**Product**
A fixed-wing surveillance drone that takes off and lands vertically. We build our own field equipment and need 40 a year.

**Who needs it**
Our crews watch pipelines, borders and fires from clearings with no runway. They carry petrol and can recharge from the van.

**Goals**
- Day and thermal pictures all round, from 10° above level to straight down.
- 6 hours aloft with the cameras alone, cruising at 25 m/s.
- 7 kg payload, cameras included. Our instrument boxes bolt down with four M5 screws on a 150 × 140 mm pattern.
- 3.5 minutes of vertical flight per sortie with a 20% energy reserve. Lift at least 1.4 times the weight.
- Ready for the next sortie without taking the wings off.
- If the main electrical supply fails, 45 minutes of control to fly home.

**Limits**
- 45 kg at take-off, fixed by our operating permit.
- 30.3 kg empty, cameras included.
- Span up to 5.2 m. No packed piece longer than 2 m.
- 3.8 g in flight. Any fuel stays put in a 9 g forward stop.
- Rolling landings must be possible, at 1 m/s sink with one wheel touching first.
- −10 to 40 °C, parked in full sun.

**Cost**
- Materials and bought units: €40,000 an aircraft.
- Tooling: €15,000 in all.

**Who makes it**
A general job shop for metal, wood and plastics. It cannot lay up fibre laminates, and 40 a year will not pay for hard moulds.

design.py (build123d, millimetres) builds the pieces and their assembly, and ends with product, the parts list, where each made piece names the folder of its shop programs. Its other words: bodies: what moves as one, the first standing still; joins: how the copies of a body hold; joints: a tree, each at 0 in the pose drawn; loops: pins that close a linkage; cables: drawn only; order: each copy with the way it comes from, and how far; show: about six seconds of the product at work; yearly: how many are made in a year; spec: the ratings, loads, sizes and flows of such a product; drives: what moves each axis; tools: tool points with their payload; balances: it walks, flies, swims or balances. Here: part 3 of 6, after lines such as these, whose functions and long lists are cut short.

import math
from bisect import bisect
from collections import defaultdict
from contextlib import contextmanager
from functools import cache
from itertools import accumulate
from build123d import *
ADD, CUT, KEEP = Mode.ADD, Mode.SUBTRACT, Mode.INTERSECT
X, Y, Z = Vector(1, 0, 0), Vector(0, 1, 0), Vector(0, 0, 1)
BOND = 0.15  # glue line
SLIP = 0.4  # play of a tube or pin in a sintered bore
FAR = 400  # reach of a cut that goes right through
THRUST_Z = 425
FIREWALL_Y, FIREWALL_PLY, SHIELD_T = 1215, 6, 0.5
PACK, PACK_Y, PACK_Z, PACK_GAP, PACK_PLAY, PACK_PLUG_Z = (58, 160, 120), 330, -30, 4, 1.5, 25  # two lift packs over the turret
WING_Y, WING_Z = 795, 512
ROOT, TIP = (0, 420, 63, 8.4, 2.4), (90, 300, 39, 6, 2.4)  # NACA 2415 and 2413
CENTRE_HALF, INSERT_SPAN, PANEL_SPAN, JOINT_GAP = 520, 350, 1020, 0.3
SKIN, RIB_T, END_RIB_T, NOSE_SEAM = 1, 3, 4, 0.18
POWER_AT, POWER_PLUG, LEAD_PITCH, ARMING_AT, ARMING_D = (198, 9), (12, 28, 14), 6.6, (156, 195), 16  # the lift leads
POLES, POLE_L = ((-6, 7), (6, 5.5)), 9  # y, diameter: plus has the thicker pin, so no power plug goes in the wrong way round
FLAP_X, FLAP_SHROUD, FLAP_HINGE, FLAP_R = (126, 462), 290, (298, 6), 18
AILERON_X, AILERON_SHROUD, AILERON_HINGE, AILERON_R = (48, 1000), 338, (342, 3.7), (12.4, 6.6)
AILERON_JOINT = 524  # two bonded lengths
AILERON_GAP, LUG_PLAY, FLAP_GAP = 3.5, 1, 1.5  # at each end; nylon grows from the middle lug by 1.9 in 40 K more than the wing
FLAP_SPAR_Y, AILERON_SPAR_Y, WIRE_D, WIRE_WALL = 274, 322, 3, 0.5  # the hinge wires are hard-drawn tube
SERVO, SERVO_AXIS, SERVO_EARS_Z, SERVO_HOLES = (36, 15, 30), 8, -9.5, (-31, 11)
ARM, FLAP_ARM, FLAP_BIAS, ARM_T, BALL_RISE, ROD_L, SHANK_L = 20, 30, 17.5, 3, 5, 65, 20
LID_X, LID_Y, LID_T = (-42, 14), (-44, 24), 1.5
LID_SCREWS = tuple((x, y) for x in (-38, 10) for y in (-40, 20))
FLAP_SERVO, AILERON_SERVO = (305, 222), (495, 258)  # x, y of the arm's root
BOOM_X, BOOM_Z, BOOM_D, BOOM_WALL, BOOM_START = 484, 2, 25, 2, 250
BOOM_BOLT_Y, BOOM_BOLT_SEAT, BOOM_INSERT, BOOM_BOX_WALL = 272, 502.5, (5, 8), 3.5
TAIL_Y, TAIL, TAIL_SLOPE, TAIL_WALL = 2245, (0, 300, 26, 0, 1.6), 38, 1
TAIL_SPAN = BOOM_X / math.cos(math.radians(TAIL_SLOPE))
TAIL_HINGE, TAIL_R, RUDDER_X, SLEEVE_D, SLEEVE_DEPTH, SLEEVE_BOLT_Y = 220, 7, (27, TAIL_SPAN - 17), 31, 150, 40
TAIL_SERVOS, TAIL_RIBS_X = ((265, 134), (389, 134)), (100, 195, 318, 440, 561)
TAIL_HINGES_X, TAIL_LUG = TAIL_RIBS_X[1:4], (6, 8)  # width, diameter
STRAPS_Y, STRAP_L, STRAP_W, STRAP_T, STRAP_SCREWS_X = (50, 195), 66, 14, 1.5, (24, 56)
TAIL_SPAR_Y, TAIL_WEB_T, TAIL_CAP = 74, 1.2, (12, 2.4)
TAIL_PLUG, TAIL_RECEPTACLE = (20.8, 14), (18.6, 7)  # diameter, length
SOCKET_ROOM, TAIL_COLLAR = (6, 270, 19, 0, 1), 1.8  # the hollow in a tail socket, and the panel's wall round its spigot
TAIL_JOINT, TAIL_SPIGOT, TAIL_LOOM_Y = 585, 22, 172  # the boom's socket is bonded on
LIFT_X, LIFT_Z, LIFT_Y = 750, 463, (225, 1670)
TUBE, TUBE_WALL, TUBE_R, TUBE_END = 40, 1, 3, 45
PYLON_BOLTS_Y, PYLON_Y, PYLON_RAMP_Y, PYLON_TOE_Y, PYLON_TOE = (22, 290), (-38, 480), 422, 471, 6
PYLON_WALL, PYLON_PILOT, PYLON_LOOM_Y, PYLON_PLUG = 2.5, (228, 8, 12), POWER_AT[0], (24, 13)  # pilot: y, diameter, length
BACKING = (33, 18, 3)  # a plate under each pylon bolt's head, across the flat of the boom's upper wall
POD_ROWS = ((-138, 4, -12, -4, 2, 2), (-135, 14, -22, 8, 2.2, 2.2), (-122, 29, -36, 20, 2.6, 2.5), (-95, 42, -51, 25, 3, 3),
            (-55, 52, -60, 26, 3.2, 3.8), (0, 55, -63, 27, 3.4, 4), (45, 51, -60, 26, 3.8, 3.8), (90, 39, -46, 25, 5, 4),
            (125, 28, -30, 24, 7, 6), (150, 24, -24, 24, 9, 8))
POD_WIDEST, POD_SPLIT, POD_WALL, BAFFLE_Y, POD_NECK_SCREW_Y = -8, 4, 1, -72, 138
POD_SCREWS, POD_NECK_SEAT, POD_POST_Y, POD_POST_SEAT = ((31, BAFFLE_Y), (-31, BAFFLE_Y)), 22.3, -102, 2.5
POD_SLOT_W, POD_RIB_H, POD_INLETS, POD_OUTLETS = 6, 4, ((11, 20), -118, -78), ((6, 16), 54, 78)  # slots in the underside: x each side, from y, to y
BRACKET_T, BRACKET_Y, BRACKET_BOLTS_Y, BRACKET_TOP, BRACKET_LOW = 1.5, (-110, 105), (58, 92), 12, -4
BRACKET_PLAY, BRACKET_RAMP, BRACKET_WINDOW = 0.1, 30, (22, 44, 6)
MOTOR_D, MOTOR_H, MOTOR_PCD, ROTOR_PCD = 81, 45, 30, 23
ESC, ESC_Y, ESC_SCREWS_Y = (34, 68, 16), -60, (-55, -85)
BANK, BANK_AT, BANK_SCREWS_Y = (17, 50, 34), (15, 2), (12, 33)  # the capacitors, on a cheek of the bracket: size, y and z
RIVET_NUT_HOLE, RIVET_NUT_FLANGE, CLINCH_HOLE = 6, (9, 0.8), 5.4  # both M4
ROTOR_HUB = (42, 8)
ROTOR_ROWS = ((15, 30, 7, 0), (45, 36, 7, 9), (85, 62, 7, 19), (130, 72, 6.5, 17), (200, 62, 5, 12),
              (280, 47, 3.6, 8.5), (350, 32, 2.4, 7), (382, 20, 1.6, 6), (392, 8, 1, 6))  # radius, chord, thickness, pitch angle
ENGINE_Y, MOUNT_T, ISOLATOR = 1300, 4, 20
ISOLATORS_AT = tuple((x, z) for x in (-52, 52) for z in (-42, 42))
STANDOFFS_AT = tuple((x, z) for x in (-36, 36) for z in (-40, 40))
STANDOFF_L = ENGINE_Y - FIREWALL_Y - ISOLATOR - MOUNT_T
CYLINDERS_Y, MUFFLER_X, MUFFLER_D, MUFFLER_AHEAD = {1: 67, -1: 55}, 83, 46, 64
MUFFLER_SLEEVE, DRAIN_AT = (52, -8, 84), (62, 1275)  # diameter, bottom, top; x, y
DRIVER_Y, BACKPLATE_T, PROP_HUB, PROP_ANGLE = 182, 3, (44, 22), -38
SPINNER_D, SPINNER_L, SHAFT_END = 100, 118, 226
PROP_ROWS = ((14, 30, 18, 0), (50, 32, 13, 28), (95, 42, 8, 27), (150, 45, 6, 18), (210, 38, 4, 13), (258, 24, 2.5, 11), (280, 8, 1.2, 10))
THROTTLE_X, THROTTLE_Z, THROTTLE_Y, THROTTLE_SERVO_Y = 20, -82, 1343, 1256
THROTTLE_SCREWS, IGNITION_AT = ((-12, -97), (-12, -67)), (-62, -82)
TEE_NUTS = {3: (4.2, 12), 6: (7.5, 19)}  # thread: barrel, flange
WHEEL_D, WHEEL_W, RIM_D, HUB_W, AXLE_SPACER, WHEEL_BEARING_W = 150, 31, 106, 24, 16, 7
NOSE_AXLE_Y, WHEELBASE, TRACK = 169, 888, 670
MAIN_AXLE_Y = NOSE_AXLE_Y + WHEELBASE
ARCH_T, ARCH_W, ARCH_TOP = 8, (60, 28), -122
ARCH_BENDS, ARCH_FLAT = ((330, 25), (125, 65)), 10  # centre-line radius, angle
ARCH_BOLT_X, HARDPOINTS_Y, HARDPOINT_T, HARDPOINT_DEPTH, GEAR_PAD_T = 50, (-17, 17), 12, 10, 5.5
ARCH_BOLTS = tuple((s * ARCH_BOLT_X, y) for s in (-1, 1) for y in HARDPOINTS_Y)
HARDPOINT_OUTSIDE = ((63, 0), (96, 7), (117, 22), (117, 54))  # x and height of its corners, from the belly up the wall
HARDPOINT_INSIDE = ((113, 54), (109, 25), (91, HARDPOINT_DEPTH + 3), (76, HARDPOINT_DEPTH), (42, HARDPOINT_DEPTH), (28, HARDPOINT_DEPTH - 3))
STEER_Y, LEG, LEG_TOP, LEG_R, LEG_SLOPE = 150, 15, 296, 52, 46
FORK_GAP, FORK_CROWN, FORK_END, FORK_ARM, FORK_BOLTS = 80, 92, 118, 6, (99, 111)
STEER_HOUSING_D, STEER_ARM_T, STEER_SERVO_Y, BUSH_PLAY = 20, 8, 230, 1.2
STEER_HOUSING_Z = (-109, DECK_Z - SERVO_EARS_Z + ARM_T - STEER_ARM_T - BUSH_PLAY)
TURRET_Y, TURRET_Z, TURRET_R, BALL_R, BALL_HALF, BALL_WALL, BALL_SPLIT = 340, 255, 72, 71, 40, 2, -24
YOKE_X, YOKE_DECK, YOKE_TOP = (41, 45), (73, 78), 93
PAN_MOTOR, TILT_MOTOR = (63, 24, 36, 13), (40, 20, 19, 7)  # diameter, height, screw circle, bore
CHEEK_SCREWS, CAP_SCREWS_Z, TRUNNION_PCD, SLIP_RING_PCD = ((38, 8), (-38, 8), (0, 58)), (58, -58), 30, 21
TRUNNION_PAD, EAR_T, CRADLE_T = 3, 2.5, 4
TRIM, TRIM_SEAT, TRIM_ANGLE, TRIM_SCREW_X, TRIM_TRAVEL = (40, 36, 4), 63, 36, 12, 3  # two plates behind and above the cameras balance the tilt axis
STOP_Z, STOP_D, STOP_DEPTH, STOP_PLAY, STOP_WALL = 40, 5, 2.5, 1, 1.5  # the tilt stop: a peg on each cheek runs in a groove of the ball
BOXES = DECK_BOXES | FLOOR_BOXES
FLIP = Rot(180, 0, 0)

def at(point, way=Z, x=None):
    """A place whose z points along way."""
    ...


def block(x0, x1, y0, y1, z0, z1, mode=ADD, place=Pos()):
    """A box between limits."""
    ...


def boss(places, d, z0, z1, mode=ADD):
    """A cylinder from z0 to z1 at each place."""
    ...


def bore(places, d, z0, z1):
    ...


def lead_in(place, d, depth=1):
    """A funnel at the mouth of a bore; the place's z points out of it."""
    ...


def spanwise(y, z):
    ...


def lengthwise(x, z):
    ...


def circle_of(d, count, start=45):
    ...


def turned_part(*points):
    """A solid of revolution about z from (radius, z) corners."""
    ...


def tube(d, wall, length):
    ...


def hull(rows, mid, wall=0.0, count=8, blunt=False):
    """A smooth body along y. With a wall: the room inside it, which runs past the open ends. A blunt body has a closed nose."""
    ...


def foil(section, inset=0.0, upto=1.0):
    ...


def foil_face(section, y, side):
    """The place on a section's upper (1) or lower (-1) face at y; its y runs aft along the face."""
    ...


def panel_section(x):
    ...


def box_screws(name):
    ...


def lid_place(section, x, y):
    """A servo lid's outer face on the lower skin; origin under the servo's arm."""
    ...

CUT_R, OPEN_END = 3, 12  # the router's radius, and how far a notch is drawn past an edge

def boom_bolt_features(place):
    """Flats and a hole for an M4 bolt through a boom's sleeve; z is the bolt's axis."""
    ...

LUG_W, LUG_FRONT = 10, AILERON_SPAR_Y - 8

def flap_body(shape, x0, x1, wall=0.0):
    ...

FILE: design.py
def horn_tongue(arm):
    """Limits of a horn's bonded tongue: y0, y1, top, bottom."""
    return (14, 36, -7, -19) if arm == FLAP_ARM else (6, 24, -1, -11.5)

def control_surface(shape, x0, x1, horns=(), arm=ARM, open_root=False, end_wall=4, lugs=(), wire_play=0.4):
    """A hollow shell with ribs; the hinge wire runs through them, and through the fixed lugs in its notches."""
    count = round((x1 - x0) / 110)
    y0, y1, top, _ = horn_tongue(arm)
    with BuildPart() as room:
        add(flap_body(shape, x0 + (-1 if open_root else 4), x1 - end_wall, 0.9))
        for x in [x0 + 22] * open_root + [x0 + (x1 - x0) * k / count for k in range(1, count)]:
            block(x - 0.6, x + 0.6, -30, 150, -30, 30, CUT)
        for x in horns:
            block(x - 4, x + 4, y0 - 2.5, y1 + 2.5, -30, 30, CUT)
        for x in lugs:
            block(x - TAIL_LUG[0] / 2 - 4, x + TAIL_LUG[0] / 2 + 4, -30, TAIL_LUG[1] / 2 + 3, -30, 30, CUT)
    with BuildPart() as surface:
        add(flap_body(shape, x0, x1))
        add(room.part, mode=CUT)
        bore(spanwise(0, 0), WIRE_D + wire_play, x0 - 1, x1 + 1)
        for x in lugs:
            block(x - TAIL_LUG[0] / 2 - 1, x + TAIL_LUG[0] / 2 + 1, -30, TAIL_LUG[1] / 2 + 0.8, -30, 30, CUT)
        bore(spanwise(12, -0.5), 5, x0 - 1, x1 + 1)  # lets the powder out
        for x in horns:
            block(x - ARM_T / 2 - 0.1, x + ARM_T / 2 + 0.1, y0 - 0.1, y1 + 0.1, -30, top + 0.1, CUT)
    return surface.part


@cache
def make_flap():
    return control_surface(lambda x: (FLAP_R, ROOT[1] - FLAP_HINGE[0], -FLAP_HINGE[1]), FLAP_X[0] + FLAP_GAP, FLAP_X[1] - FLAP_GAP, [FLAP_SERVO[0] + ARM_T / 2], FLAP_ARM)


def aileron_shape(x):
    lead, chord = panel_section(x)[:2]
    return AILERON_R[0] + (AILERON_R[1] - AILERON_R[0]) * x / PANEL_SPAN, lead + chord - AILERON_HINGE[0], -AILERON_HINGE[1]


@cache
def make_inner_aileron():
    joint = AILERON_JOINT + RIB_T / 2 + LUG_PLAY
    with BuildPart() as spigot:
        add(flap_body(aileron_shape, joint - 2, joint + 14, 1.02))
        block(0, 2000, -30, 17, -30, 30, CUT)
    with BuildPart() as aileron:
        add(control_surface(aileron_shape, AILERON_X[0] + AILERON_GAP, joint, [AILERON_SERVO[0] + ARM_T / 2], end_wall=8))
        block(joint - RIB_T - 2 * LUG_PLAY, joint + 1, -30, LUG_W / 2 + 2, -30, 30, CUT)
        add(spigot.part)
    return aileron.part


@cache
def make_outer_aileron():
    return control_surface(aileron_shape, AILERON_JOINT + RIB_T / 2 + LUG_PLAY + 0.1, AILERON_X[1] - AILERON_GAP, open_root=True)


@cache
def make_ruddervator():
    chord = TAIL[1] - TAIL_HINGE
    with BuildPart() as surface:
        add(control_surface(lambda x: (TAIL_R, chord, 0), RUDDER_X[0] + 1, RUDDER_X[1] - 1, [x + ARM_T / 2 for x, _ in TAIL_SERVOS],
                            lugs=TAIL_HINGES_X, wire_play=0.2))
        with BuildSketch():  # the upper corner is cut back to clear its neighbour
            Polygon((RUDDER_X[0], 6), (RUDDER_X[0] + 26, chord + 1), (RUDDER_X[0], chord + 1), align=None)
        extrude(amount=20, both=True, mode=CUT)
    return surface.part


def arm_tip(arm):
    """y and z of the ball on a servo's arm or a horn, from its axis."""
    bias = math.radians(FLAP_BIAS if arm == FLAP_ARM else 0)
    return arm * math.sin(bias), -arm * math.cos(bias)


def make_horn(arm):
    (y0, y1, top, bottom), (y, z) = horn_tongue(arm), arm_tip(arm)
    with BuildPart() as horn:
        with BuildSketch(Plane.YZ):
            Polygon((y0, top), (y0, bottom), (y - 3.2, z + 3.2), (y + 2, z - 4), (y1, bottom), (y1, top), align=None)
            with Locations((y, z)):
                Circle(4.6)
                Circle(1.5, mode=CUT)
        extrude(amount=ARM_T / 2, both=True)
    return horn.part


SERVO_ON_LID = at((0, 0, LID_T + 0.1 + SERVO[1] / 2), X, Y)


@cache
def make_servo_lid():
    """A flush lid that carries its servo on two posts."""
    with BuildPart() as lid:
        with BuildSketch():
            with Locations((sum(LID_X) / 2, sum(LID_Y) / 2)):
                RectangleRounded(LID_X[1] - LID_X[0], LID_Y[1] - LID_Y[0], CUT_R)
            with Locations((ARM_T / 2, 1)):
                RectangleRounded(ARM_T + 2, 30, 1, mode=CUT)
            with Locations(*LID_SCREWS):
                Circle(1.25, mode=CUT)
        extrude(amount=LID_T)
        for y in SERVO_HOLES:
            block(SERVO_EARS_Z - 9, SERVO_EARS_Z, y - 2.7, y + 2.7, LID_T, LID_T + SERVO[1] - 1)
        bore([SERVO_ON_LID * Pos(y, 0, SERVO_EARS_Z) for y in SERVO_HOLES], 1.8, -9, 0)
    return lid.part


FRAME_H, LID_MIDDLE = 6, Pos(sum(LID_X) / 2, sum(LID_Y) / 2, 0)


def lid_opening(place, z1):
    block(LID_X[0] + 7, LID_X[1] - 7, LID_Y[0] + 6, LID_Y[1] - 6, -3, z1, CUT, place)
    bore([place * Pos(x, y, 0) for x, y in LID_SCREWS], 1.8, 0, z1)


def make_servo_frame():
    with BuildPart() as frame:
        block(LID_X[0] - 7, LID_X[1] + 7, LID_Y[0] - 1, LID_Y[1] + 1, LID_T, LID_T + FRAME_H, ADD, LID_MIDDLE.inverse())
        for x, way in zip(LID_X, (-1, 1)):  # the lands that are bonded to the skin
            block(x + way, x + 7 * way, LID_Y[0] - 1, LID_Y[1] + 1, LID_T - 0.2, LID_T, ADD, LID_MIDDLE.inverse())
            block(x + way, x + 7 * way, LID_Y[0] - 1, LID_Y[1] + 1, LID_T + 2, LID_T + FRAME_H, CUT, LID_MIDDLE.inverse())
        lid_opening(LID_MIDDLE.inverse(), 10)
    return frame.part


# ================================================================ Tail
TAIL_LIDS = [lid_place(TAIL, x, y) for x, y in TAIL_SERVOS]
UPRIGHT = Rot(0, -TAIL_SLOPE, 0)


def strap_seat(y):
    """Height of an apex strap's pad over the panel's middle plane."""
    return round(foil_face(TAIL, y, 1).position.Z + 0.9, 1)


def strap_screws():
    return [Pos(x - strap_seat(y) * math.tan(math.radians(TAIL_SLOPE)), y, strap_seat(y)) for y in STRAPS_Y for x in STRAP_SCREWS_X]


def tail_blade(x0, x1, inset=0.0):
    """A length of the fixed tail, or with an inset the room inside it."""
    with BuildPart() as blade:
        add(Solid.make_loft([Pos(x, 0, 0) * foil(TAIL, inset, 0.9 if inset else 1) for x in (x0, x1)], True))
        if inset:
            block(-20, 700, TAIL_HINGE - TAIL_R - 3 - inset, FAR, -30, 30, CUT)
        else:
            block(RUDDER_X[0], 700, TAIL_HINGE - 4, FAR, -30, 30, CUT)
            block(-20, 700, TAIL_HINGE + 8, FAR, -30, 30, CUT)
            bore(spanwise(TAIL_HINGE, 0), 2 * TAIL_R + 2, RUDDER_X[0], 700)
    return blade.part


@cache
def make_tail_panel():
    web_end = TAIL_RIBS_X[-1]
    cap_z = foil_face(TAIL, TAIL_SPAR_Y, 1).position.Z - TAIL_CAP[1]
    with BuildPart() as room:
        add(tail_blade(-14, TAIL_RIBS_X[-1], TAIL_WALL))
        add(tail_blade(TAIL_RIBS_X[-1] + 0.3, TAIL_JOINT + 1, TAIL_COLLAR))
        block(-60, 3, -10, FAR, -60, 60, CUT, UPRIGHT)
        for y in STRAPS_Y:
            block(-20, 8, y - 13, y + 13, -30, 30, CUT, UPRIGHT)
        block(-20, web_end, TAIL_SPAR_Y - TAIL_WEB_T / 2, TAIL_SPAR_Y + TAIL_WEB_T / 2, -30, 30, CUT)
        for s in (1, -1):
            block(-20, web_end, TAIL_SPAR_Y - TAIL_CAP[0] / 2, TAIL_SPAR_Y + TAIL_CAP[0] / 2, s * cap_z, s * 30, CUT)
        for x in TAIL_RIBS_X:
            block(x - 0.6, x + 0.6, 0, FAR, -30, 30, CUT)
        for lid in TAIL_LIDS:
            block(LID_X[0] - 3, LID_X[1] + 3, LID_Y[0] - 3, LID_Y[1] + 3, -3, LID_T + FRAME_H / 2, CUT, lid)
            boss([lid * Pos(x, y, 0) for x, y in LID_SCREWS], 6, 0, LID_T + FRAME_H, CUT)
        boss(strap_screws(), 8, -11, 0, CUT)
    with BuildPart() as panel:
        add(tail_blade(-15, TAIL_JOINT))
        for y in STRAPS_Y:
            block(-15, STRAP_L - 6, y - STRAP_W / 2, y + STRAP_W / 2, 0, strap_seat(y))
        add(room.part, mode=CUT)
        block(-60, 0.2, -10, FAR, -60, 60, CUT, UPRIGHT)  # the mitre at the apex
        for y in STRAPS_Y:
            block(-5, 5, y - 10, y + 10, strap_seat(y) / math.cos(math.radians(TAIL_SLOPE)) - 1.2, 40, CUT, UPRIGHT)
        bore([spanwise(40, 0), spanwise(TAIL_LOOM_Y, 0)], 9, 20, TAIL_JOINT)  # loom, and the way out for the powder
        width, d = TAIL_LUG
        for x in TAIL_HINGES_X:  # a hinge lug behind each of the middle ribs
            block(x - width / 2, x + width / 2, TAIL_HINGE - TAIL_R - 3, TAIL_HINGE, -d / 2, d / 2)
            boss(spanwise(TAIL_HINGE, 0), d, x - width / 2, x + width / 2)
        bore(spanwise(TAIL_HINGE, 0), WIRE_D + 0.2, RUDDER_X[0] - 12, TAIL_JOINT)
        for lid in TAIL_LIDS:
            block(LID_X[0] - 0.4, LID_X[1] + 0.4, LID_Y[0] - 0.4, LID_Y[1] + 0.4, -3, LID_T, CUT, lid)
            lid_opening(lid, LID_T + FRAME_H + 1)
        bore(strap_screws(), 2.3, -10, 1)
    return panel.part


@cache
def make_tail_socket():
    """The foot of a tail panel, with the sleeve for its boom."""
    sleeve, r = lengthwise(TAIL_SPAN, 0), SLEEVE_D / 2
    with BuildPart() as socket:
        add(tail_blade(TAIL_JOINT + BOND, TAIL_SPAN))
        add(tail_blade(TAIL_JOINT - TAIL_SPIGOT, TAIL_JOINT + 1, TAIL_COLLAR + 0.12))
        extrude(Face(Pos(TAIL_SPAN - r - 2, 0, 0) * foil(SOCKET_ROOM, 0, 0.72)), TAIL_SPAN - TAIL_JOINT + TAIL_SPIGOT, -X, mode=CUT)
        add(sleeve * turned_part((0, -4), (r - 1, -4), (r, -1), (r, TAIL_HINGE + 10), (r - 2, TAIL_HINGE + 40), (r - 7, TAIL_HINGE + 66), (2, TAIL[1]), (0, TAIL[1])))
        boom_bolt_features(Pos(TAIL_SPAN, SLEEVE_BOLT_Y, 0) * UPRIGHT)
        bore(sleeve, BOOM_D + SLIP, -5, SLEEVE_DEPTH)
        lead_in(at((TAIL_SPAN, -4, 0), -Y), BOOM_D + SLIP, 0.8)
        bore(sleeve, TAIL_RECEPTACLE[0] + SLIP, 0, TAIL_HINGE + 45)
        bore(sleeve, SLEEVE_D - 5, SLEEVE_DEPTH + TAIL_RECEPTACLE[1], TAIL_HINGE - 8)
        bore(spanwise(TAIL_LOOM_Y, 0), 9, TAIL_JOINT, TAIL_SPAN)
        bore(spanwise(TAIL_HINGE, 0), WIRE_D + 0.2, TAIL_JOINT, TAIL_SPAN + 20)
    return socket.part


def make_apex_strap():
    """Locks the two tail panels together; origin on the inside of its ridge."""
    slope = math.radians(TAIL_SLOPE)
    rise = STRAP_T / 2 / math.cos(slope)
    ends = [(s * (STRAP_L * math.cos(slope) + STRAP_T / 2 * math.sin(slope)), STRAP_T / 2 * math.cos(slope) - STRAP_L * math.sin(slope)) for s in (-1, 1)]
    with BuildPart() as strap:
        with BuildSketch(Plane.XZ):
            with BuildLine():
                FilletPolyline(ends[0], (0, rise), ends[1], radius=1.5 * STRAP_T)
            trace(line_width=STRAP_T)
        extrude(amount=STRAP_W / 2, both=True)
        bore([Rot(0, s * TAIL_SLOPE, 0) * Pos(s * x, 0, 0) for s in (1, -1) for x in STRAP_SCREWS_X], 3.4, -1, 3)
    return strap.part


BOOM_L = TAIL_Y + SLEEVE_DEPTH - WING_Y - BOOM_START - 0.4


def make_tail_boom():
    """Carbon tube with a level bolt hole at the wing and an upright one at the tail."""
    with BuildPart() as boom:
        add(tube(BOOM_D, BOOM_WALL, BOOM_L))
        for y, way in ((BOOM_BOLT_Y, X), (TAIL_Y + SLEEVE_BOLT_Y - WING_Y, Y)):
            bore(at((0, 0, y - BOOM_START - 0.2), way), 4.2, -BOOM_D, BOOM_D)
    return boom.part


# ================================================================ Lift kit
LIFT_L = LIFT_Y[1] - LIFT_Y[0] - 2 * TUBE_END
MOTOR_TOP = -TUBE / 2 - BRACKET_T


def lift_boom_holes():
    """Place (z into the wall), diameter and depth of each hole; origin at the tube's front end."""
    wing, r, holes = WING_Y - LIFT_Y[0] - TUBE_END, TUBE / 2, []
    for end, way in ((-TUBE_END, 1), (LIFT_L + TUBE_END, -1)):
        holes += [(at((r, end + way * y, 0), -X), 5.3, TUBE) for y in BRACKET_BOLTS_Y]
        holes += [(at((0, end + way * POD_NECK_SCREW_Y, s * r), Z * -s), RIVET_NUT_HOLE, TUBE_WALL) for s in (1, -1)]
    for y in PYLON_BOLTS_Y:
        holes += [(at((0, wing + y, r), -Z), 6.6, TUBE_WALL), (at((0, wing + y, -r), Z), 12, TUBE_WALL)]
    return holes + [(at((0, wing + y, r), -Z), d, TUBE_WALL) for y, d in ((PYLON_LOOM_Y, PYLON_PLUG[0]), PYLON_PILOT[:2], (PYLON_TOE_Y, RIVET_NUT_HOLE))]


def make_lift_boom():
    with BuildPart() as boom:
        with BuildSketch(Plane.XZ):
            RectangleRounded(TUBE, TUBE, TUBE_R)
            RectangleRounded(TUBE - 2 * TUBE_WALL, TUBE - 2 * TUBE_WALL, TUBE_R - TUBE_WALL, mode=CUT)
        extrude(amount=-LIFT_L)
        for place, d, depth in lift_boom_holes():
            bore(place, d, -1, depth + 1)
    return boom.part


def make_boom_plug():
    """Keeps the cross bolts from crushing the tube."""
    side = TUBE - 2 * TUBE_WALL - 0.3
    bolts = [spanwise(y, 0) for y in BRACKET_BOLTS_Y]
    with BuildPart() as plug:
        with BuildSketch(Plane.XZ.offset(-TUBE_END)):
            RectangleRounded(side, side, 2)
            RectangleRounded(side - 3, side - 3, 1, mode=CUT)
        extrude(amount=TUBE_END - BRACKET_Y[1])
        boss(bolts, 11, -side / 2, side / 2)
        bore(bolts, 5.5, -TUBE, TUBE)
    return plug.part


def make_backing_plate():
    """Bonded inside a lift boom, it carries a pylon bolt's pull to the tube's corners."""
    width, length, t = BACKING
    with BuildPart() as plate:
        with BuildSketch():
            RectangleRounded(width, length, 2)
            Circle(3.3, mode=CUT)
        extrude(amount=-t)
    return plate.part


def make_motor_bracket():
    inner, t = TUBE / 2 + BRACKET_PLAY, BRACKET_T
    with BuildPart() as bracket:
        with BuildSketch(Plane.XZ.offset(-BRACKET_Y[0])):
            with BuildLine():
                FilletPolyline((-inner - t / 2, BRACKET_TOP), (-inner - t / 2, MOTOR_TOP + t / 2), (inner + t / 2, MOTOR_TOP + t / 2),
                               (inner + t / 2, BRACKET_TOP), radius=1.5 * t)
            trace(line_width=t)
        extrude(amount=BRACKET_Y[0] - BRACKET_Y[1])
        with BuildSketch(Plane.YZ):
            Polygon((BRACKET_Y[0], BRACKET_LOW), (-BRACKET_RAMP, BRACKET_LOW), (BRACKET_RAMP, BRACKET_TOP), (BRACKET_Y[0], BRACKET_TOP), align=None)
        extrude(amount=TUBE, both=True, mode=CUT)
        bore([spanwise(y, 0) for y in BRACKET_BOLTS_Y], 5.5, -TUBE, TUBE)
        bore(circle_of(MOTOR_PCD, 4), 4.5, -30, -10)
        bore(Pos(), 12, -30, -10)
        bore([Pos(0, y, 0) for y in ESC_SCREWS_Y], 3.4, -30, -10)
        bore([spanwise(y, BANK_AT[1]) for y in BANK_SCREWS_Y], 3.4, -TUBE, 0)
        bore(Pos(0, POD_POST_Y, 0), CLINCH_HOLE, -30, -10)
        with BuildSketch(Plane.XY.offset(MOTOR_TOP)):
            with Locations((0, sum(BRACKET_BOLTS_Y) / 2)):
                RectangleRounded(*BRACKET_WINDOW)
        extrude(amount=t, mode=CUT)
    return bracket.part


def pod(wall=0.0):
    return hull(POD_ROWS, POD_WIDEST, wall, 16, True)


def pod_half(side):
    """The lid (1) or the tub (-1) of a motor pod, screwed to the boom at the neck and to the bracket under the nose.

    The motor's fan draws air in at the front slots, through the baffle's window over the controller's fins, and out through the bell;
    with the rotor at rest, the flight's air passes from one set of slots to the other."""
    screws, neck, post = [Pos(x, y, POD_SPLIT) for x, y in POD_SCREWS], Pos(0, POD_NECK_SCREW_Y, 0), Pos(0, POD_POST_Y, MOTOR_TOP)
    cheek = TUBE / 2 + BRACKET_PLAY + BRACKET_T + SLIP
    with BuildPart() as inside:
        if side < 0:  # a rib behind each bar between two slots
            for (near, far), y0, y1 in (POD_INLETS, POD_OUTLETS):
                for x in [-(near + far) / 2, (near + far) / 2] + [0] * (near <= POD_SLOT_W):
                    block(x - 0.7, x + 0.7, y0 - 5, y1 + 6, -80, MOTOR_TOP - 5)
            add(pod().moved(up(POD_RIB_H)), mode=CUT)
        block(-60, 60, BAFFLE_Y - 0.5, BAFFLE_Y + 0.5, -80, 40)
        block(-cheek, cheek, BAFFLE_Y - 1, BAFFLE_Y + 1, MOTOR_TOP - SLIP, POD_SPLIT - 1 + 2 * (side < 0), CUT)
        block(-40, 40, POD_NECK_SCREW_Y - 6, POD_NECK_SCREW_Y + 6, -50, 50)
        boss(screws, 9, -80, 40)
        boss(post, 11, -60, 0)
    with BuildPart() as half:
        add(pod())
        block(-100, 100, -200, 200, POD_SPLIT + 0.05 * side, 100 * side, KEEP)
        add(pod(POD_WALL) - inside.part, mode=CUT)
        block(-TUBE / 2 - 0.2, TUBE / 2 + 0.2, BRACKET_Y[1], 200, -TUBE / 2, TUBE / 2, CUT)
        bore(neck, 4.5, -50, 50)
        bore(neck, RIVET_NUT_FLANGE[0] + SLIP, 0, side * (TUBE / 2 + RIVET_NUT_FLANGE[1]))
        bore(neck, 8.2, side * POD_NECK_SEAT, side * 50)
        if side > 0:
            bore(screws, 2.3, -1, 12)
        else:
            bore(Pos(), MOTOR_D + 6, -100, -30)
            bore(screws, 3.4, -4, 1)
            bore(screws, 6.4, -80, -3)
            bore(post, 4.5, -60, 1)
            bore(post, 8.2, -60, -POD_POST_SEAT)
            with BuildSketch(Plane.XY.offset(MOTOR_TOP)):
                for xs, y0, y1 in (POD_INLETS, POD_OUTLETS):
                    with Locations(*((s * x, (y0 + y1) / 2) for x in xs for s in (1, -1))):
                        SlotOverall(y1 - y0, POD_SLOT_W, rotation=90)
            extrude(amount=-60, mode=CUT)
    return half.part


def make_pod_lid():
    return pod_half(1)


def make_pod_tub():
    return pod_half(-1)


def make_lift_stator():
    """Base and wound core of an outrunner; the mounting face is z = 0, the bell stands on +z."""
    with BuildPart() as stator:
        add(turned_part((5, 0), (MOTOR_D / 2 - 8, 0), (MOTOR_D / 2 - 1, 5), (MOTOR_D / 2 - 1, 8), (14, 8), (14, 12), (36, 12), (36, 32), (5, 32)))
        bore(circle_of(MOTOR_PCD, 4), 4, 0, 8)
        bore(circle_of(60, 12, 0), 11, -1, 9)  # vents
        for slot in circle_of(62, 24):
            block(-6, 6, -1, 1, 11, 33, CUT, slot)
    return stator.part


def make_lift_bell():
    with BuildPart() as bell:
        add(turned_part((0, 1), (4.97, 1), (4.97, 32.2), (9, 32.2), (9, 35), (36.5, 35), (36.5, 9), (MOTOR_D / 2, 9), (MOTOR_D / 2, 36), (MOTOR_D / 2 - 4, 39),
                        (17, 41), (17, MOTOR_H), (5, MOTOR_H), (5, MOTOR_H + 6), (0, MOTOR_H + 6)))
        bore(circle_of(53, 8), 13, 34, 42)
        for vane in circle_of(50, 8, 22.5):  # the fan
            block(-11, 12, -0.75, 0.75, 32.6, 35.5, ADD, vane)
        bore(circle_of(ROTOR_PCD, 4), 4, MOTOR_H - 8, MOTOR_H)
    return bell.part


def propeller(rows, hub, hand, hang):
    """Two blades along x on a hub from z = 0 up; thrust is toward -z. hang: the height of the line 15 % of the chord behind the leading edge."""
    sections = []
    for r, chord, thick, angle in rows:
        outline = foil((-0.35 * chord, chord, thick, 0.025 * chord * bool(angle), 0.6)).mirror(Plane.XY)
        sections.append(Pos(r, 0, hang + 0.2 * chord * math.sin(math.radians(angle))) * Rot(angle, 0, 0) * outline)
    blade = Solid.make_loft(sections)
    blade = blade if hand > 0 else blade.mirror(Plane.XZ)
    with BuildPart() as prop:
        boss(Pos(), hub[0], 0, hub[1])
        add([blade, blade.rotate(Axis.Z, 180)])
        bore(Pos(), hub[0] - 4, -10, 0)
        bore(Pos(), hub[0] - 4, hub[1], hub[1] + 10)
        bore(Pos(), 10.1, -1, hub[1] + 1)
    return prop.part


def make_lift_rotor(hand):
    with BuildPart() as rotor:
        add(propeller(ROTOR_ROWS, ROTOR_HUB, hand, ROTOR_HUB[1] / 2 + 0.4))
        bore(circle_of(ROTOR_PCD, 4), 4.2, -1, 20)
    return rotor.part


def make_pusher():
    return propeller(PROP_ROWS, PROP_HUB, -1, PROP_HUB[1] / 2)


def make_rotor_plate():
    with BuildPart() as plate:
        with BuildSketch():
            Circle(17)
            with PolarLocations(ROTOR_PCD / 2, 4, 45):
                Circle(2.25, mode=CUT)
        extrude(amount=2)
    return plate.part


def finned_box(size, screws, fins=0):
    """A cased unit standing on z = 0, with M3 holes underneath at the y of screws."""
    with BuildPart() as unit:
        with BuildSketch():
            RectangleRounded(size[0], size[1], 3)
        extrude(amount=size[2])
        chamfer(unit.edges().group_by(Axis.Z)[-1], 1)
        for k in range(fins):
            x = (k - (fins - 1) / 2) * size[0] / (fins + 1)
            block(x - 1.2, x + 1.2, -size[1], size[1], size[2] - 4, size[2], CUT)
        if screws:
            bore([Pos(0, y, 0) for y in screws], 3, 0, 7)
    return unit.part


def make_controller():
    return finned_box(ESC, [y - ESC_Y for y in ESC_SCREWS_Y], 5)


def make_capacitor_bank():
    return finned_box(BANK, [y - BANK_AT[0] for y in BANK_SCREWS_Y])


def make_box(name):
    size, (_, y) = BOXES[name]
    with BuildPart() as unit:
        add(finned_box(size, [v - y for _, v in box_screws(name)], 7 * ("regulator" in name)))
        if "radio" in name:
            boss(Pos(0, -size[1] / 2 + 9, size[2]), 8, 0, 12)
            boss(Pos(0, -size[1] / 2 + 9, size[2]), 6, 12, 95)  # whip aerial
    return unit.part


def make_arming_socket():
    """With the two terminals of the plus lead on a blade at its back."""
    with BuildPart() as socket:
        add(turned_part((0, -12), (ARMING_D / 2, -12), (ARMING_D / 2, 0), (10, 0), (10, 2), (5, 2), (5, -9), (0, -9)))
        block(-7, 7, -2, 2, -32, -12)
    return socket.part


def make_arming_plug():
    return turned_part((0, -8), (5, -8), (5, 2), (5.5, 2), (5.5, 7), (7, 7), (7, 9), (0, 9))


def pole_pins():
    """Standing on z = 0, toward -z."""
    add([Pos(0, y, 0) * turned_part((0, -POLE_L), (d / 2 - 1.5, -POLE_L), (d / 2, 2 - POLE_L), (d / 2, 0), (0, 0)) for y, d in POLES])


def pole_holes(face=Pos(), play=0.3):
    for y, d in POLES:
        bore(face * Pos(0, y, 0), d + play, -POLE_L - 1, 0)
        lead_in(face * Pos(0, y, 0), d + play)


PACK_FACE = at((0, PACK[1] / 2, PACK_PLUG_Z), Y, X)  # plus is uppermost
MONITOR, MONITOR_FACE = (38, 8, 12), Pos(0, PACK[1] / 2, -10)


def make_lift_pack():
    """With its keyed power contacts and its balance socket in the rear face."""
    with BuildPart() as pack:
        add(make_pack(PACK))
        pole_holes(PACK_FACE, 0)
        monitor_tongue(CUT)
    return pack.part


def monitor_tongue(mode):
    block(-17.5, 17.5, -6, 0, -3, 3, mode, MONITOR_FACE)


def make_pack_monitor():
    """Plugs into a pack's balance socket."""
    with BuildPart() as monitor:
        block(-MONITOR[0] / 2, MONITOR[0] / 2, 0, MONITOR[1], -MONITOR[2] / 2, MONITOR[2] / 2, ADD, MONITOR_FACE)
        monitor_tongue(ADD)
    return monitor.part


PACK_SOCKET_L = 22


def make_power_half(male, length=POWER_PLUG[0]):
    """Half of a two-pole connector; z = 0 is its mating face, and the half with the pins lies on +z."""
    with BuildPart() as half:
        block(-POWER_PLUG[2] / 2, POWER_PLUG[2] / 2, -POWER_PLUG[1] / 2, POWER_PLUG[1] / 2, 0, length if male else -length)
        pole_pins() if male else pole_holes()
    return half.part


def make_pylon_half(male):
    """The round connector between a pylon and its boom; the half with the pins has a flange."""
    d, length = PYLON_PLUG
    with BuildPart() as half:
        if male:
            add(turned_part((0, 0), (d / 2 + 2.5, 0), (d / 2 + 2.5, 1), (d / 2 - 0.1, 1), (d / 2 - 0.1, length), (0, length)))
            pole_pins()
        else:
            boss(Pos(), d, -length, 0)
            pole_holes()
    return half.part


def make_tail_receptacle():
    """z = 0 is its mating face, as in the plug; a flat keys the two."""
    d, length = TAIL_RECEPTACLE
    with BuildPart() as receptacle:
        add(turned_part((0, -length), (d / 2, -length), (d / 2, 0), (6, 0), (6, 6), (4, 8), (0, 8)))
        block(4, 7, -7, 7, 0, 9, CUT)
    return receptacle.part


def make_tail_plug():
    d, length = TAIL_PLUG
    with BuildPart() as plug:
        add(turned_part((7.3, 0), (d / 2, 0), (d / 2, length), (0, length), (0, 8.5), (6.3, 8.5), (6.3, 1)))
        block(4.8, 7, -5, 5, 1, 9)
    return plug.part


# ================================================================ Engine module
def spark_plug(s):
    """Its seat on the port (1) or starboard (-1) head."""
    return at((s * 98, CYLINDERS_Y[s] - 13, 0), X * s, Y)


def make_head_sensor():
    """A thermocouple washer under a spark plug, with its tab toward -x."""
    with BuildPart() as sensor:
        boss(Pos(), 16, 0, 1)
        block(-14, -6, -2, 2, 0, 2.5)
        bore(Pos(), 11.2, -1, 3)
    return sensor.part


def make_engine():
    """Opposed four-stroke twin: crankcase, finned cylinders, rockers, plugs, carburettor."""
    axis = lengthwise(0, 0)
    with BuildPart() as engine:
        with BuildSketch(Plane.XZ):
            RectangleRounded(88, 96, 8)
        extrude(amount=-6)
        add(axis * turned_part((0, 0), (33, 0), (33, 105), (22, 128), (18, 134), (18, 162), (0, 162)))
        for s, y in CYLINDERS_Y.items():
            barrel = at((0, y, 0), X * s, Y)
            boss(barrel, 42, 0, 98)
            for x in range(42, 96, 6):
                boss(barrel, 52 + min(x - 42, 24) / 3, x, x + 2)
            for dz in (-13, 13):
                block(-4, 30, dz - 8, dz + 8, 97, 110, ADD, barrel)
                boss(barrel * Pos(34, dz, 0), 6, 20, 102)
                block(28, 38, dz - 5, dz + 5, 97, 107, ADD, barrel)
            boss(spark_plug(s), 11, -1, 16)
            with BuildLine() as inlet:
                FilletPolyline((0, y - 14, -62), (s * 88, y - 14, -62), (s * 88, y - 14, -10), radius=22)
            sweep(Plane(inlet.line @ 0, z_dir=X) * Face(Wire.make_circle(5.5)), inlet.line)
        block(-14, 14, THROTTLE_Y - ENGINE_Y - 14, THROTTLE_Y - ENGINE_Y + 18, THROTTLE_Z - 12, -30)
        boss(lengthwise(0, THROTTLE_Z), 22, THROTTLE_Y - ENGINE_Y + 18, THROTTLE_Y - ENGINE_Y + 48)  # air filter
        bore(spanwise(THROTTLE_Y - ENGINE_Y, THROTTLE_Z), 6.1, -8, 15)
        bore(axis, 15.1, 100, 170)
        bore([lengthwise(x, z) for x, z in STANDOFFS_AT], 5.5, -1, 7)
    return engine.part


def make_crankshaft():
    """With the propeller's driver and stud; z runs aft from the engine's flange."""
    with BuildPart() as shaft:
        add(turned_part((0, 101), (7.5, 101), (7.5, 162.2), (14, 162.2), (14, 168), (22, 170), (22, DRIVER_Y), (5, DRIVER_Y), (5, SHAFT_END), (0, SHAFT_END)))
        bore(Pos(), 4, SHAFT_END - 14, SHAFT_END)
    return shaft.part


def make_generator_stator():
    return turned_part((18, 138), (36, 138), (36, 158), (18, 158))


def make_generator_rotor():
    with BuildPart() as bell:
        add(turned_part((14, 163), (36.5, 163), (36.5, 136), (41, 136), (41, 166), (14, 166)))
        bore(circle_of(52, 6), 14, 160, 170)
    return bell.part


def make_muffler():
    with BuildPart() as muffler:
        add(turned_part((0, -12), (MUFFLER_D / 2 - 4, -12), (MUFFLER_D / 2, -8), (MUFFLER_D / 2, 84), (MUFFLER_D / 2 - 6, 90), (7, 92), (5, 96), (5, 110), (3.5, 110), (3.5, 90), (0, 90)))
        boss(lengthwise(0, 0), 13, 0, MUFFLER_AHEAD - 30)
    return muffler.part


def make_muffler_sleeve():
    """Covers the whole can, and is slit for the header."""
    d, bottom, top = MUFFLER_SLEEVE
    with BuildPart() as sleeve:
        add(turned_part((MUFFLER_D / 2, bottom), (d / 2, bottom), (d / 2, top), (MUFFLER_D / 2, top)))
        block(-7, 7, 0, d, bottom - 1, 7, CUT)
    return sleeve.part


def make_throttle_lever():
    """With its butterfly spindle; z = 0 is the lever's underside."""
    with BuildPart() as lever:
        boss(Pos(), 6, -THROTTLE_X - 7, 0)
        add(lever_arm(ARM))
    return lever.part


def make_engine_plate():
    with BuildPart() as plate:
        with BuildSketch(Plane.XZ):
            RectangleRounded(124, 104, 10)
            RectangleRounded(88, 58, 14, mode=CUT)
            with Locations(*ISOLATORS_AT):
                Circle(3.3, mode=CUT)
            with Locations(*STANDOFFS_AT):
                Circle(2.75, mode=CUT)
        extrude(amount=-MOUNT_T)
    return plate.part


STANDOFF_D, STANDOFF_THREAD = 12, 12


def make_standoff():
    with BuildPart() as standoff:
        boss(Pos(), STANDOFF_D, 0, STANDOFF_L)
        chamfer(standoff.edges().filter_by(GeomType.CIRCLE), 0.5)
        for end in (at((0, 0, 0), -Z), Pos(0, 0, STANDOFF_L)):
            bore(end, 5, -STANDOFF_THREAD, 0)
            bore(end, 4.2, -STANDOFF_THREAD - 4, 0)
    return standoff.part


def make_isolator(d, thread, stud=0):
    """Tapped at both ends, or with a stud underneath."""
    with BuildPart() as buffer:
        add(turned_part((0, 0), (d / 2, 0), (d / 2, 2), (d / 2 - 0.8, d / 2), (d / 2, d - 2), (d / 2, d), (0, d)))
        boss(Pos(), thread, -stud, 0) if stud else bore(Pos(), thread, 0, thread + 1)
        bore(Pos(), thread, d - thread - 1, d)
    return buffer.part


ISOLATOR_STUD, TEE_NUT_L = 10, 5.5


def make_tee_nut(d):
    """z = 0 is the underside of its flange; the prongs that bite the plywood are left off"""
    barrel, flange = (v / 2 for v in TEE_NUTS[d])
    return turned_part((d / 2, 1), (flange, 1), (flange, 0), (barrel, 0), (barrel, -TEE_NUT_L), (d / 2, -TEE_NUT_L))


THROTTLE_SERVO = at((THROTTLE_X, THROTTLE_SERVO_Y, THROTTLE_Z), X, Y)

def make_throttle_bracket():
    ears = THROTTLE_X + SERVO_EARS_Z
    with BuildPart() as bracket:
        block(-18, ears, FIREWALL_Y, FIREWALL_Y + 4, THROTTLE_Z - 20, THROTTLE_Z + 20)
        block(ears - 8, ears, FIREWALL_Y, THROTTLE_SERVO_Y + 17, THROTTLE_Z - 12, THROTTLE_Z + 12)
        block(SERVO_AXIS - SERVO[0] - 0.3, SERVO_AXIS + 0.3, -SERVO[1] / 2 - 0.3, SERVO[1] / 2 + 0.3, -50, 0, CUT, THROTTLE_SERVO)
        bore([THROTTLE_SERVO * Pos(x, 0, SERVO_EARS_Z) for x in SERVO_HOLES], 1.8, -9, 1)
        bore([lengthwise(x, z) for x, z in THROTTLE_SCREWS], 3.4, FIREWALL_Y - 1, FIREWALL_Y + 5)
    return bracket.part


BACKPLATE_BORE, BACKPLATE_LIP = 10.1, (SPINNER_D / 2 - 1.5, 2.5)  # inner radius and height of the lip round the spinner's skirt


def make_backplate():
    """Its lip hoops the skirt, which the blade slots have cut in two."""
    r, lip = BACKPLATE_LIP
    return turned_part((BACKPLATE_BORE / 2, 0), (SPINNER_D / 2, 0), (SPINNER_D / 2, BACKPLATE_T + lip), (r, BACKPLATE_T + lip), (r, BACKPLATE_T), (BACKPLATE_BORE / 2, BACKPLATE_T))


SPINNER_SEAT = SHAFT_END - DRIVER_Y + 10


def make_spinner():
    r, spigot, base = SPINNER_D / 2, BACKPLATE_LIP[0] - 0.1, BACKPLATE_T + BACKPLATE_LIP[1] + 0.3
    with BuildPart() as spinner:
        with BuildSketch(Plane.XZ):
            with BuildLine():
                outer = Spline((r, base), (r - 4.5, 45), (r - 19, 88), (4.5, SPINNER_L), tangents=((0, 1), (-1, 0.55)))
                inner = Spline((r - 3.5, base), (r - 6.8, 45), (r - 20.6, 87), (6.5, SPINNER_L - 4), tangents=((0, 1), (-1, 0.65)))
                Polyline(inner @ 1, (6.5, SPINNER_SEAT - 10), (2.25, SPINNER_SEAT - 10), (2.25, SPINNER_SEAT), (4.5, SPINNER_SEAT), outer @ 1)
                Polyline(inner @ 0, (r - 3.5, BACKPLATE_T), (spigot, BACKPLATE_T), (spigot, base), outer @ 0)
            make_face()
        revolve(axis=Axis.Z)
        with BuildSketch(Plane.YZ):  # the blades pass here
            with Locations((0, 8)):
                RectangleRounded(42, 46, 10)
        extrude(amount=r + 1, both=True, mode=CUT)
    return spinner.part


# ================================================================ Landing gear
def arch_path():
    """The centre line of the port half, in x and z from the arch's top; the last edge is the upright leg."""
    (r1, a1), (r2, _) = ARCH_BENDS
    leg_x = TRACK / 2 - HUB_W / 2 - AXLE_SPACER - ARCH_T / 2
    flat = leg_x - r1 * math.sin(math.radians(a1)) - ARCH_FLAT * math.cos(math.radians(a1)) - r2 * (1 - math.sin(math.radians(a1)))
    with BuildLine():
        top = Line((0, -ARCH_T / 2), (flat, -ARCH_T / 2))
        first = JernArc(top @ 1, top % 1, r1, -a1)
        between = Line(first @ 1, first @ 1 + (first % 1) * ARCH_FLAT)
        second = JernArc(between @ 1, between % 1, r2, a1 - 90)
        leg = Line(second @ 1, (leg_x, WHEEL_D / 2 - THRUST_Z - ARCH_TOP - ARCH_W[1] / 2))
    return [Edge(e.edge().wrapped) for e in (top, first, between, second, leg)]


def make_gear_arch():
    path = [Plane.XZ * e for e in arch_path()]
    tapered = Wire(path[1:])
    axle = at((0, 0, WHEEL_D / 2 - THRUST_Z - ARCH_TOP), X)
    with BuildPart() as half:
        for edge in path:
            sweep(Plane(edge @ 0, x_dir=Y, z_dir=edge % 0) * Face.make_rect(ARCH_W[0], ARCH_T), edge)
        for s in (1, -1):
            add(Solid.make_loft([Plane(tapered @ u, x_dir=Y, z_dir=tapered % u) * Pos(s * (20 + (ARCH_W[0] + (ARCH_W[1] - ARCH_W[0]) * u) / 2), 0, 0.01 * (u == 1))
                                 * Wire.make_rect(40, 3 * ARCH_T) for u in (k / 16 for k in range(17))]), mode=CUT)
        bore(axle, 8.2, 0, FAR)
    with BuildPart() as arch:
        add([half.part, half.part.mirror(Plane.YZ)])
        bore([Pos(x, y, 0) for x, y in ARCH_BOLTS], 6.6, -ARCH_T - 1, 1)
    return arch.part


def hardpoint_places():
    return [Pos(0, MAIN_AXLE_Y + y, ARCH_TOP + GEAR_PAD_T) for y in HARDPOINTS_Y]


def hardpoint_outline(bed=False):
    """In x and z from the middle of its underside. bed: all above its outer edge, with a glue line at the sides."""
    outside = [(x + 2 * BOND * bed, z + bed * (z == HARDPOINT_OUTSIDE[-1][1])) for x, z in HARDPOINT_OUTSIDE]
    outer, inner = ([*((-x, z) for x, z in half[::-1]), *half] for half in (outside, HARDPOINT_INSIDE[::-1]))
    with BuildSketch() as outline:
        with BuildLine():
            FilletPolyline(*outer, radius=24)
            if bed:
                Line(outer[0], outer[-1])
            else:
                FilletPolyline(*inner, radius=24)
                for k in (0, -1):
                    Line(outer[k], inner[k])
        make_face()
    return outline.sketch.face()


def hardpoint_holes():
    return [Pos(s * ARCH_BOLT_X, 0, 0) * FLIP for s in (1, -1)]


def make_hardpoint():
    """A frame under the tank, two to the arch: it takes a one-wheel landing's moment round the belly into both walls.."""
    with BuildPart() as frame:
        extrude(Plane.XZ * hardpoint_outline(), HARDPOINT_T / 2, both=True)
        bore(hardpoint_holes(), 6, -HARDPOINT_DEPTH - 1, 1)
    return frame.part


def make_wheel_hub():
    """Three spokes between a rim and a hub for two 608 bearings."""
    with BuildPart() as hub:
        with BuildSketch():
            Circle(RIM_D / 2)
            Circle(RIM_D / 2 - 5, mode=CUT)
        extrude(amount=10, both=True)
        with BuildSketch():
            with PolarLocations(RIM_D / 4, 3, 90):
                Trapezoid(15, RIM_D / 2 - 4, 86, rotation=-90)
        extrude(amount=5, both=True)
        boss(Pos(), 30, -HUB_W / 2, HUB_W / 2)
        bore(Pos(), 19, -HUB_W, HUB_W)
        for s in (1, -1):
            bore(Pos(), 21.96, s * (HUB_W / 2 - WHEEL_BEARING_W), s * HUB_W)
    return hub.part


def make_tyre():
    with BuildPart() as tyre:
        with BuildSketch(Plane.XZ):
            with BuildLine():
                tread = Spline((RIM_D / 2, -10), (RIM_D / 2 + 7, -WHEEL_W / 2), (WHEEL_D / 2 - 4, -9), (WHEEL_D / 2, 0), (WHEEL_D / 2 - 4, 9), (RIM_D / 2 + 7, WHEEL_W / 2), (RIM_D / 2, 10))
                Line(tread @ 1, tread @ 0)
            make_face()
        revolve(axis=Axis.Z)
    return tyre.part


SPACER_D, SPACER_BORE = 12, 8.2


def make_spacer(length):
    return tube(SPACER_D, (SPACER_D - SPACER_BORE) / 2, length)


NOSE_AXLE = Pos(0, NOSE_AXLE_Y, WHEEL_D / 2)
FORK = NOSE_AXLE * Rot(90 - LEG_SLOPE, 0, 0)  # z runs up the leg
LEG_BORE, LEG_BOLT_HOLE = 10, 3.1


def make_nose_leg():
    """The C-shaped spring leg; origin on the steering axis, on its top face."""
    end = FORK * Pos(0, 0, FORK_CROWN + 0.1)
    foot, up = end.position - Vector(0, STEER_Y, LEG_TOP), Plane(end).z_dir
    knee = foot + up * ((-LEG / 2 - foot.Z) / up.Z)
    with BuildPart() as leg:
        with BuildSketch(Plane.YZ):
            with BuildLine():
                FilletPolyline((13, -LEG / 2), (knee.Y, knee.Z), (foot.Y, foot.Z), radius=LEG_R)
            trace(line_width=LEG)
        extrude(amount=LEG / 2, both=True)
        bore(Pos(), LEG_BORE, -LEG, 0)
        bore(spanwise(0, -LEG / 2), LEG_BOLT_HOLE, -LEG, LEG)
        bore([Pos(0, -STEER_Y, -LEG_TOP) * FORK * spanwise(0, z) for z in FORK_BOLTS], 4.2, -LEG, LEG)
    return leg.part


FORK_INNER, FORK_EAR, FORK_TOE = HUB_W / 2 + AXLE_SPACER, 4.5, 11


def fork_outline():
    inner, outer, slot = FORK_INNER, FORK_INNER + FORK_ARM, LEG / 2 + 0.1
    half = [(inner, FORK_GAP, 10), (inner, -FORK_TOE, 0), (outer, -FORK_TOE, 0), (outer, FORK_CROWN - 4, 12), (slot + FORK_EAR, FORK_CROWN + 1, 3.2),
            (slot + FORK_EAR, FORK_END, 0), (slot, FORK_END, 0), (slot, FORK_CROWN - 3.2, 3.2)]
    corners = half + [(-x, y, r) for x, y, r in half[::-1]]
    with BuildSketch() as outline:
        Polygon(*(c[:2] for c in corners), align=None)
        for x, y, r in corners:
            if r:
                fillet(outline.vertices().sort_by_distance((x, y, 0))[0], r)
    return outline.sketch.face()


def make_fork():
    with BuildPart() as fork:
        extrude(Plane.XZ * fork_outline(), LEG / 2, both=True)
        bore(spanwise(0, 0), 8.2, -50, 50)
        bore([spanwise(0, z) for z in FORK_BOLTS], 4.2, -50, 50)
    return fork.part


SHAFT_COLLAR = STEER_HOUSING_Z[0] - 1 + THRUST_Z - LEG_TOP - 0.05  # heights over the leg's top face
STEER_ARM_Z = STEER_HOUSING_Z[1] + BUSH_PLAY + THRUST_Z - LEG_TOP
SHAFT_TOP, SHAFT_DIAMETERS, BUSH_D = STEER_ARM_Z + STEER_ARM_T, (16, 9.94, LEG_BORE - 0.04), 12  # collar, journal, spigot


def make_steering_shaft():
    collar, journal, spigot = (d / 2 for d in SHAFT_DIAMETERS)
    with BuildPart() as shaft:
        add(turned_part((0, -LEG), (spigot - 0.5, -LEG), (spigot, 0.5 - LEG), (spigot, 0), (collar, 0), (collar, SHAFT_COLLAR), (journal, SHAFT_COLLAR),
                        (journal, SHAFT_TOP - 0.5), (journal - 0.5, SHAFT_TOP), (0, SHAFT_TOP)))
        bore(spanwise(0, -LEG / 2), LEG_BOLT_HOLE, -10, 10)
        bore(lengthwise(0, STEER_ARM_Z + STEER_ARM_T / 2), 3, -10, 10)
    return shaft.part


STEER_HOUSING_L, STEER_FLANGE = STEER_HOUSING_Z[1] - STEER_HOUSING_Z[0], (25, 3)


def make_steering_housing():
    r, (flange, t) = STEER_HOUSING_D / 2, STEER_FLANGE
    return turned_part((BUSH_D / 2, 0), (flange / 2, 0), (flange / 2, t), (r, t), (r, STEER_HOUSING_L - 0.5), (r - 0.5, STEER_HOUSING_L), (BUSH_D / 2, STEER_HOUSING_L))


def make_bush():
    return turned_part((5, 1), (9, 1), (9, 0), (6, 0), (6, -8.2), (5.6, -9), (5, -9))


def make_steering_arm():
    with BuildPart() as arm:
        with BuildSketch():
            Circle(10)
            with Locations((ARM / 2, 0)):
                SlotCenterToCenter(ARM, 11)
            Circle(5, mode=CUT)
            with Locations((ARM, 0)):
                Circle(1.5, mode=CUT)
        extrude(amount=STEER_ARM_T)
        bore(lengthwise(0, STEER_ARM_T / 2), 3, -12, 12)
    return arm.part


# ================================================================ Turret
def turret_outline(inset=0.0):
    """A half ball under a drum."""
    r = TURRET_R - inset
    with BuildPart() as body:
        with BuildSketch(Plane.YZ):
            with BuildLine():
                bowl = RadiusArc((0, -r), (r, 0), -r)
                Polyline(bowl @ 1, (r, YOKE_DECK[1] - inset), (0, YOKE_DECK[1] - inset), bowl @ 0)
            make_face()
        revolve(axis=Axis.Z)
    return body.part


def cheek_screws(side):
    return [at((side * YOKE_X[1], y, z), X * side) for y, z in CHEEK_SCREWS]


TILT_PORT, TILT_STARBOARD = at((YOKE_X[1], 0, 0), X, Y), at((-YOKE_X[1] - TRUNNION_PAD, 0, 0), -X, Y)
TILT_STOP = spanwise(0, STOP_Z)


def make_yoke():
    with BuildPart() as yoke:
        add(turret_outline())
        block(-YOKE_X[0], YOKE_X[0], -FAR, FAR, -FAR, YOKE_DECK[0], CUT)
        block(-YOKE_X[1], YOKE_X[1], -FAR, FAR, -FAR, FAR, KEEP)
        with BuildSketch(Plane.XY.offset(YOKE_DECK[1])):  # pockets in the deck
            with Locations((0, 45), (0, -45)):
                RectangleRounded(70, 28, 8)
        extrude(amount=-3, mode=CUT)
        boss(Pos(), 48, YOKE_DECK[1], YOKE_TOP)
        for side in (1, -1):
            bore(cheek_screws(side), 1.8, -5, 1)
        bore([TILT_PORT * p for p in circle_of(TILT_MOTOR[2], 4)], 2.8, -5, 1)
        bore(TILT_PORT, TILT_MOTOR[3], -5, 1)
        bore(TILT_STOP, STOP_D + 2 * SLIP, -FAR, FAR)
        boss(TILT_STARBOARD, TRUNNION_FLANGE[0], -TRUNNION_PAD, 0)
        bore(TILT_STARBOARD, TRUNNION_STEPS[0][0] + 2 * SLIP, -8, 1)  # the trunnion finds the bearing before it is screwed tight
        bore([TILT_STARBOARD * p for p in circle_of(TRUNNION_PCD, 3, 30)], 1.8, -8, 1)
        bore(circle_of(PAN_MOTOR[2], 4), 3.4, YOKE_DECK[0], YOKE_TOP)
        bore(circle_of(PAN_MOTOR[2], 4), 6.2, YOKE_DECK[0], YOKE_TOP - 4)
        bore(Pos(), 8 + SLIP, YOKE_DECK[1], YOKE_TOP)
        bore(spanwise(0, YOKE_DECK[1] + 4), 6, -30, 30)  # the loom leaves the slip ring here
    return yoke.part


CHEEK_SEAT = 2


def make_cheek():
    """Its peg passes through the yoke's arm into the ball's groove, so that the ball can't wind up its lead."""
    r, tip = STOP_D / 2, BALL_HALF - STOP_DEPTH
    with BuildPart() as room:
        add(turret_outline(1.6))
        boss(cheek_screws(1) + [TILT_STOP * Pos(0, 0, YOKE_X[1])], 7.5, -1, 40, CUT)
    with BuildPart() as cheek:
        add(turret_outline())
        add(room.part, mode=CUT)
        block(YOKE_X[1], FAR, -FAR, FAR, -FAR, FAR, KEEP)
        add(TILT_STOP * turned_part((0, tip), (r - 0.5, tip), (r, tip + 0.5), (r, YOKE_X[1]), (0, YOKE_X[1])))
        bore(cheek_screws(1), 2.5, -1, 40)
        bore(cheek_screws(1), 4.8, CHEEK_SEAT, 40)
        bore(Pos(YOKE_X[1] + 6, 0, 0), 7, YOKE_DECK[0], YOKE_TOP)
    return cheek.part


def ball_body(inset=0.0):
    with BuildPart() as body:
        Sphere(BALL_R - inset, rotation=(0, 90, 0))
        block(inset - BALL_HALF, BALL_HALF - inset, -FAR, FAR, -FAR, FAR, KEEP)
    return body.part


def cap_screws():
    return [at((0, BALL_SPLIT - 2.5, z), -Y) for z in CAP_SCREWS_Z]


MOTOR_WELL = YOKE_X[0] - TILT_MOTOR[1]
TRIM_PLACE = Rot(TRIM_ANGLE, 0, 0) * at((0, TRIM_SEAT, 0), -Y, X)  # z points to the ball's centre


def trim_screws():
    return [TRIM_PLACE * Pos(s * TRIM_SCREW_X, 0, 0) for s in (1, -1)]


def make_trim_weight():
    """Its slots let it be set to the cameras that are fitted."""
    with BuildPart() as weight:
        with BuildSketch():
            RectangleRounded(*TRIM[:2], 6)
            with GridLocations(2 * TRIM_SCREW_X, 0, 2, 1):
                SlotCenterToCenter(2 * TRIM_TRAVEL, 3.4, rotation=90, mode=CUT)
        extrude(amount=TRIM[2])
    return weight.part
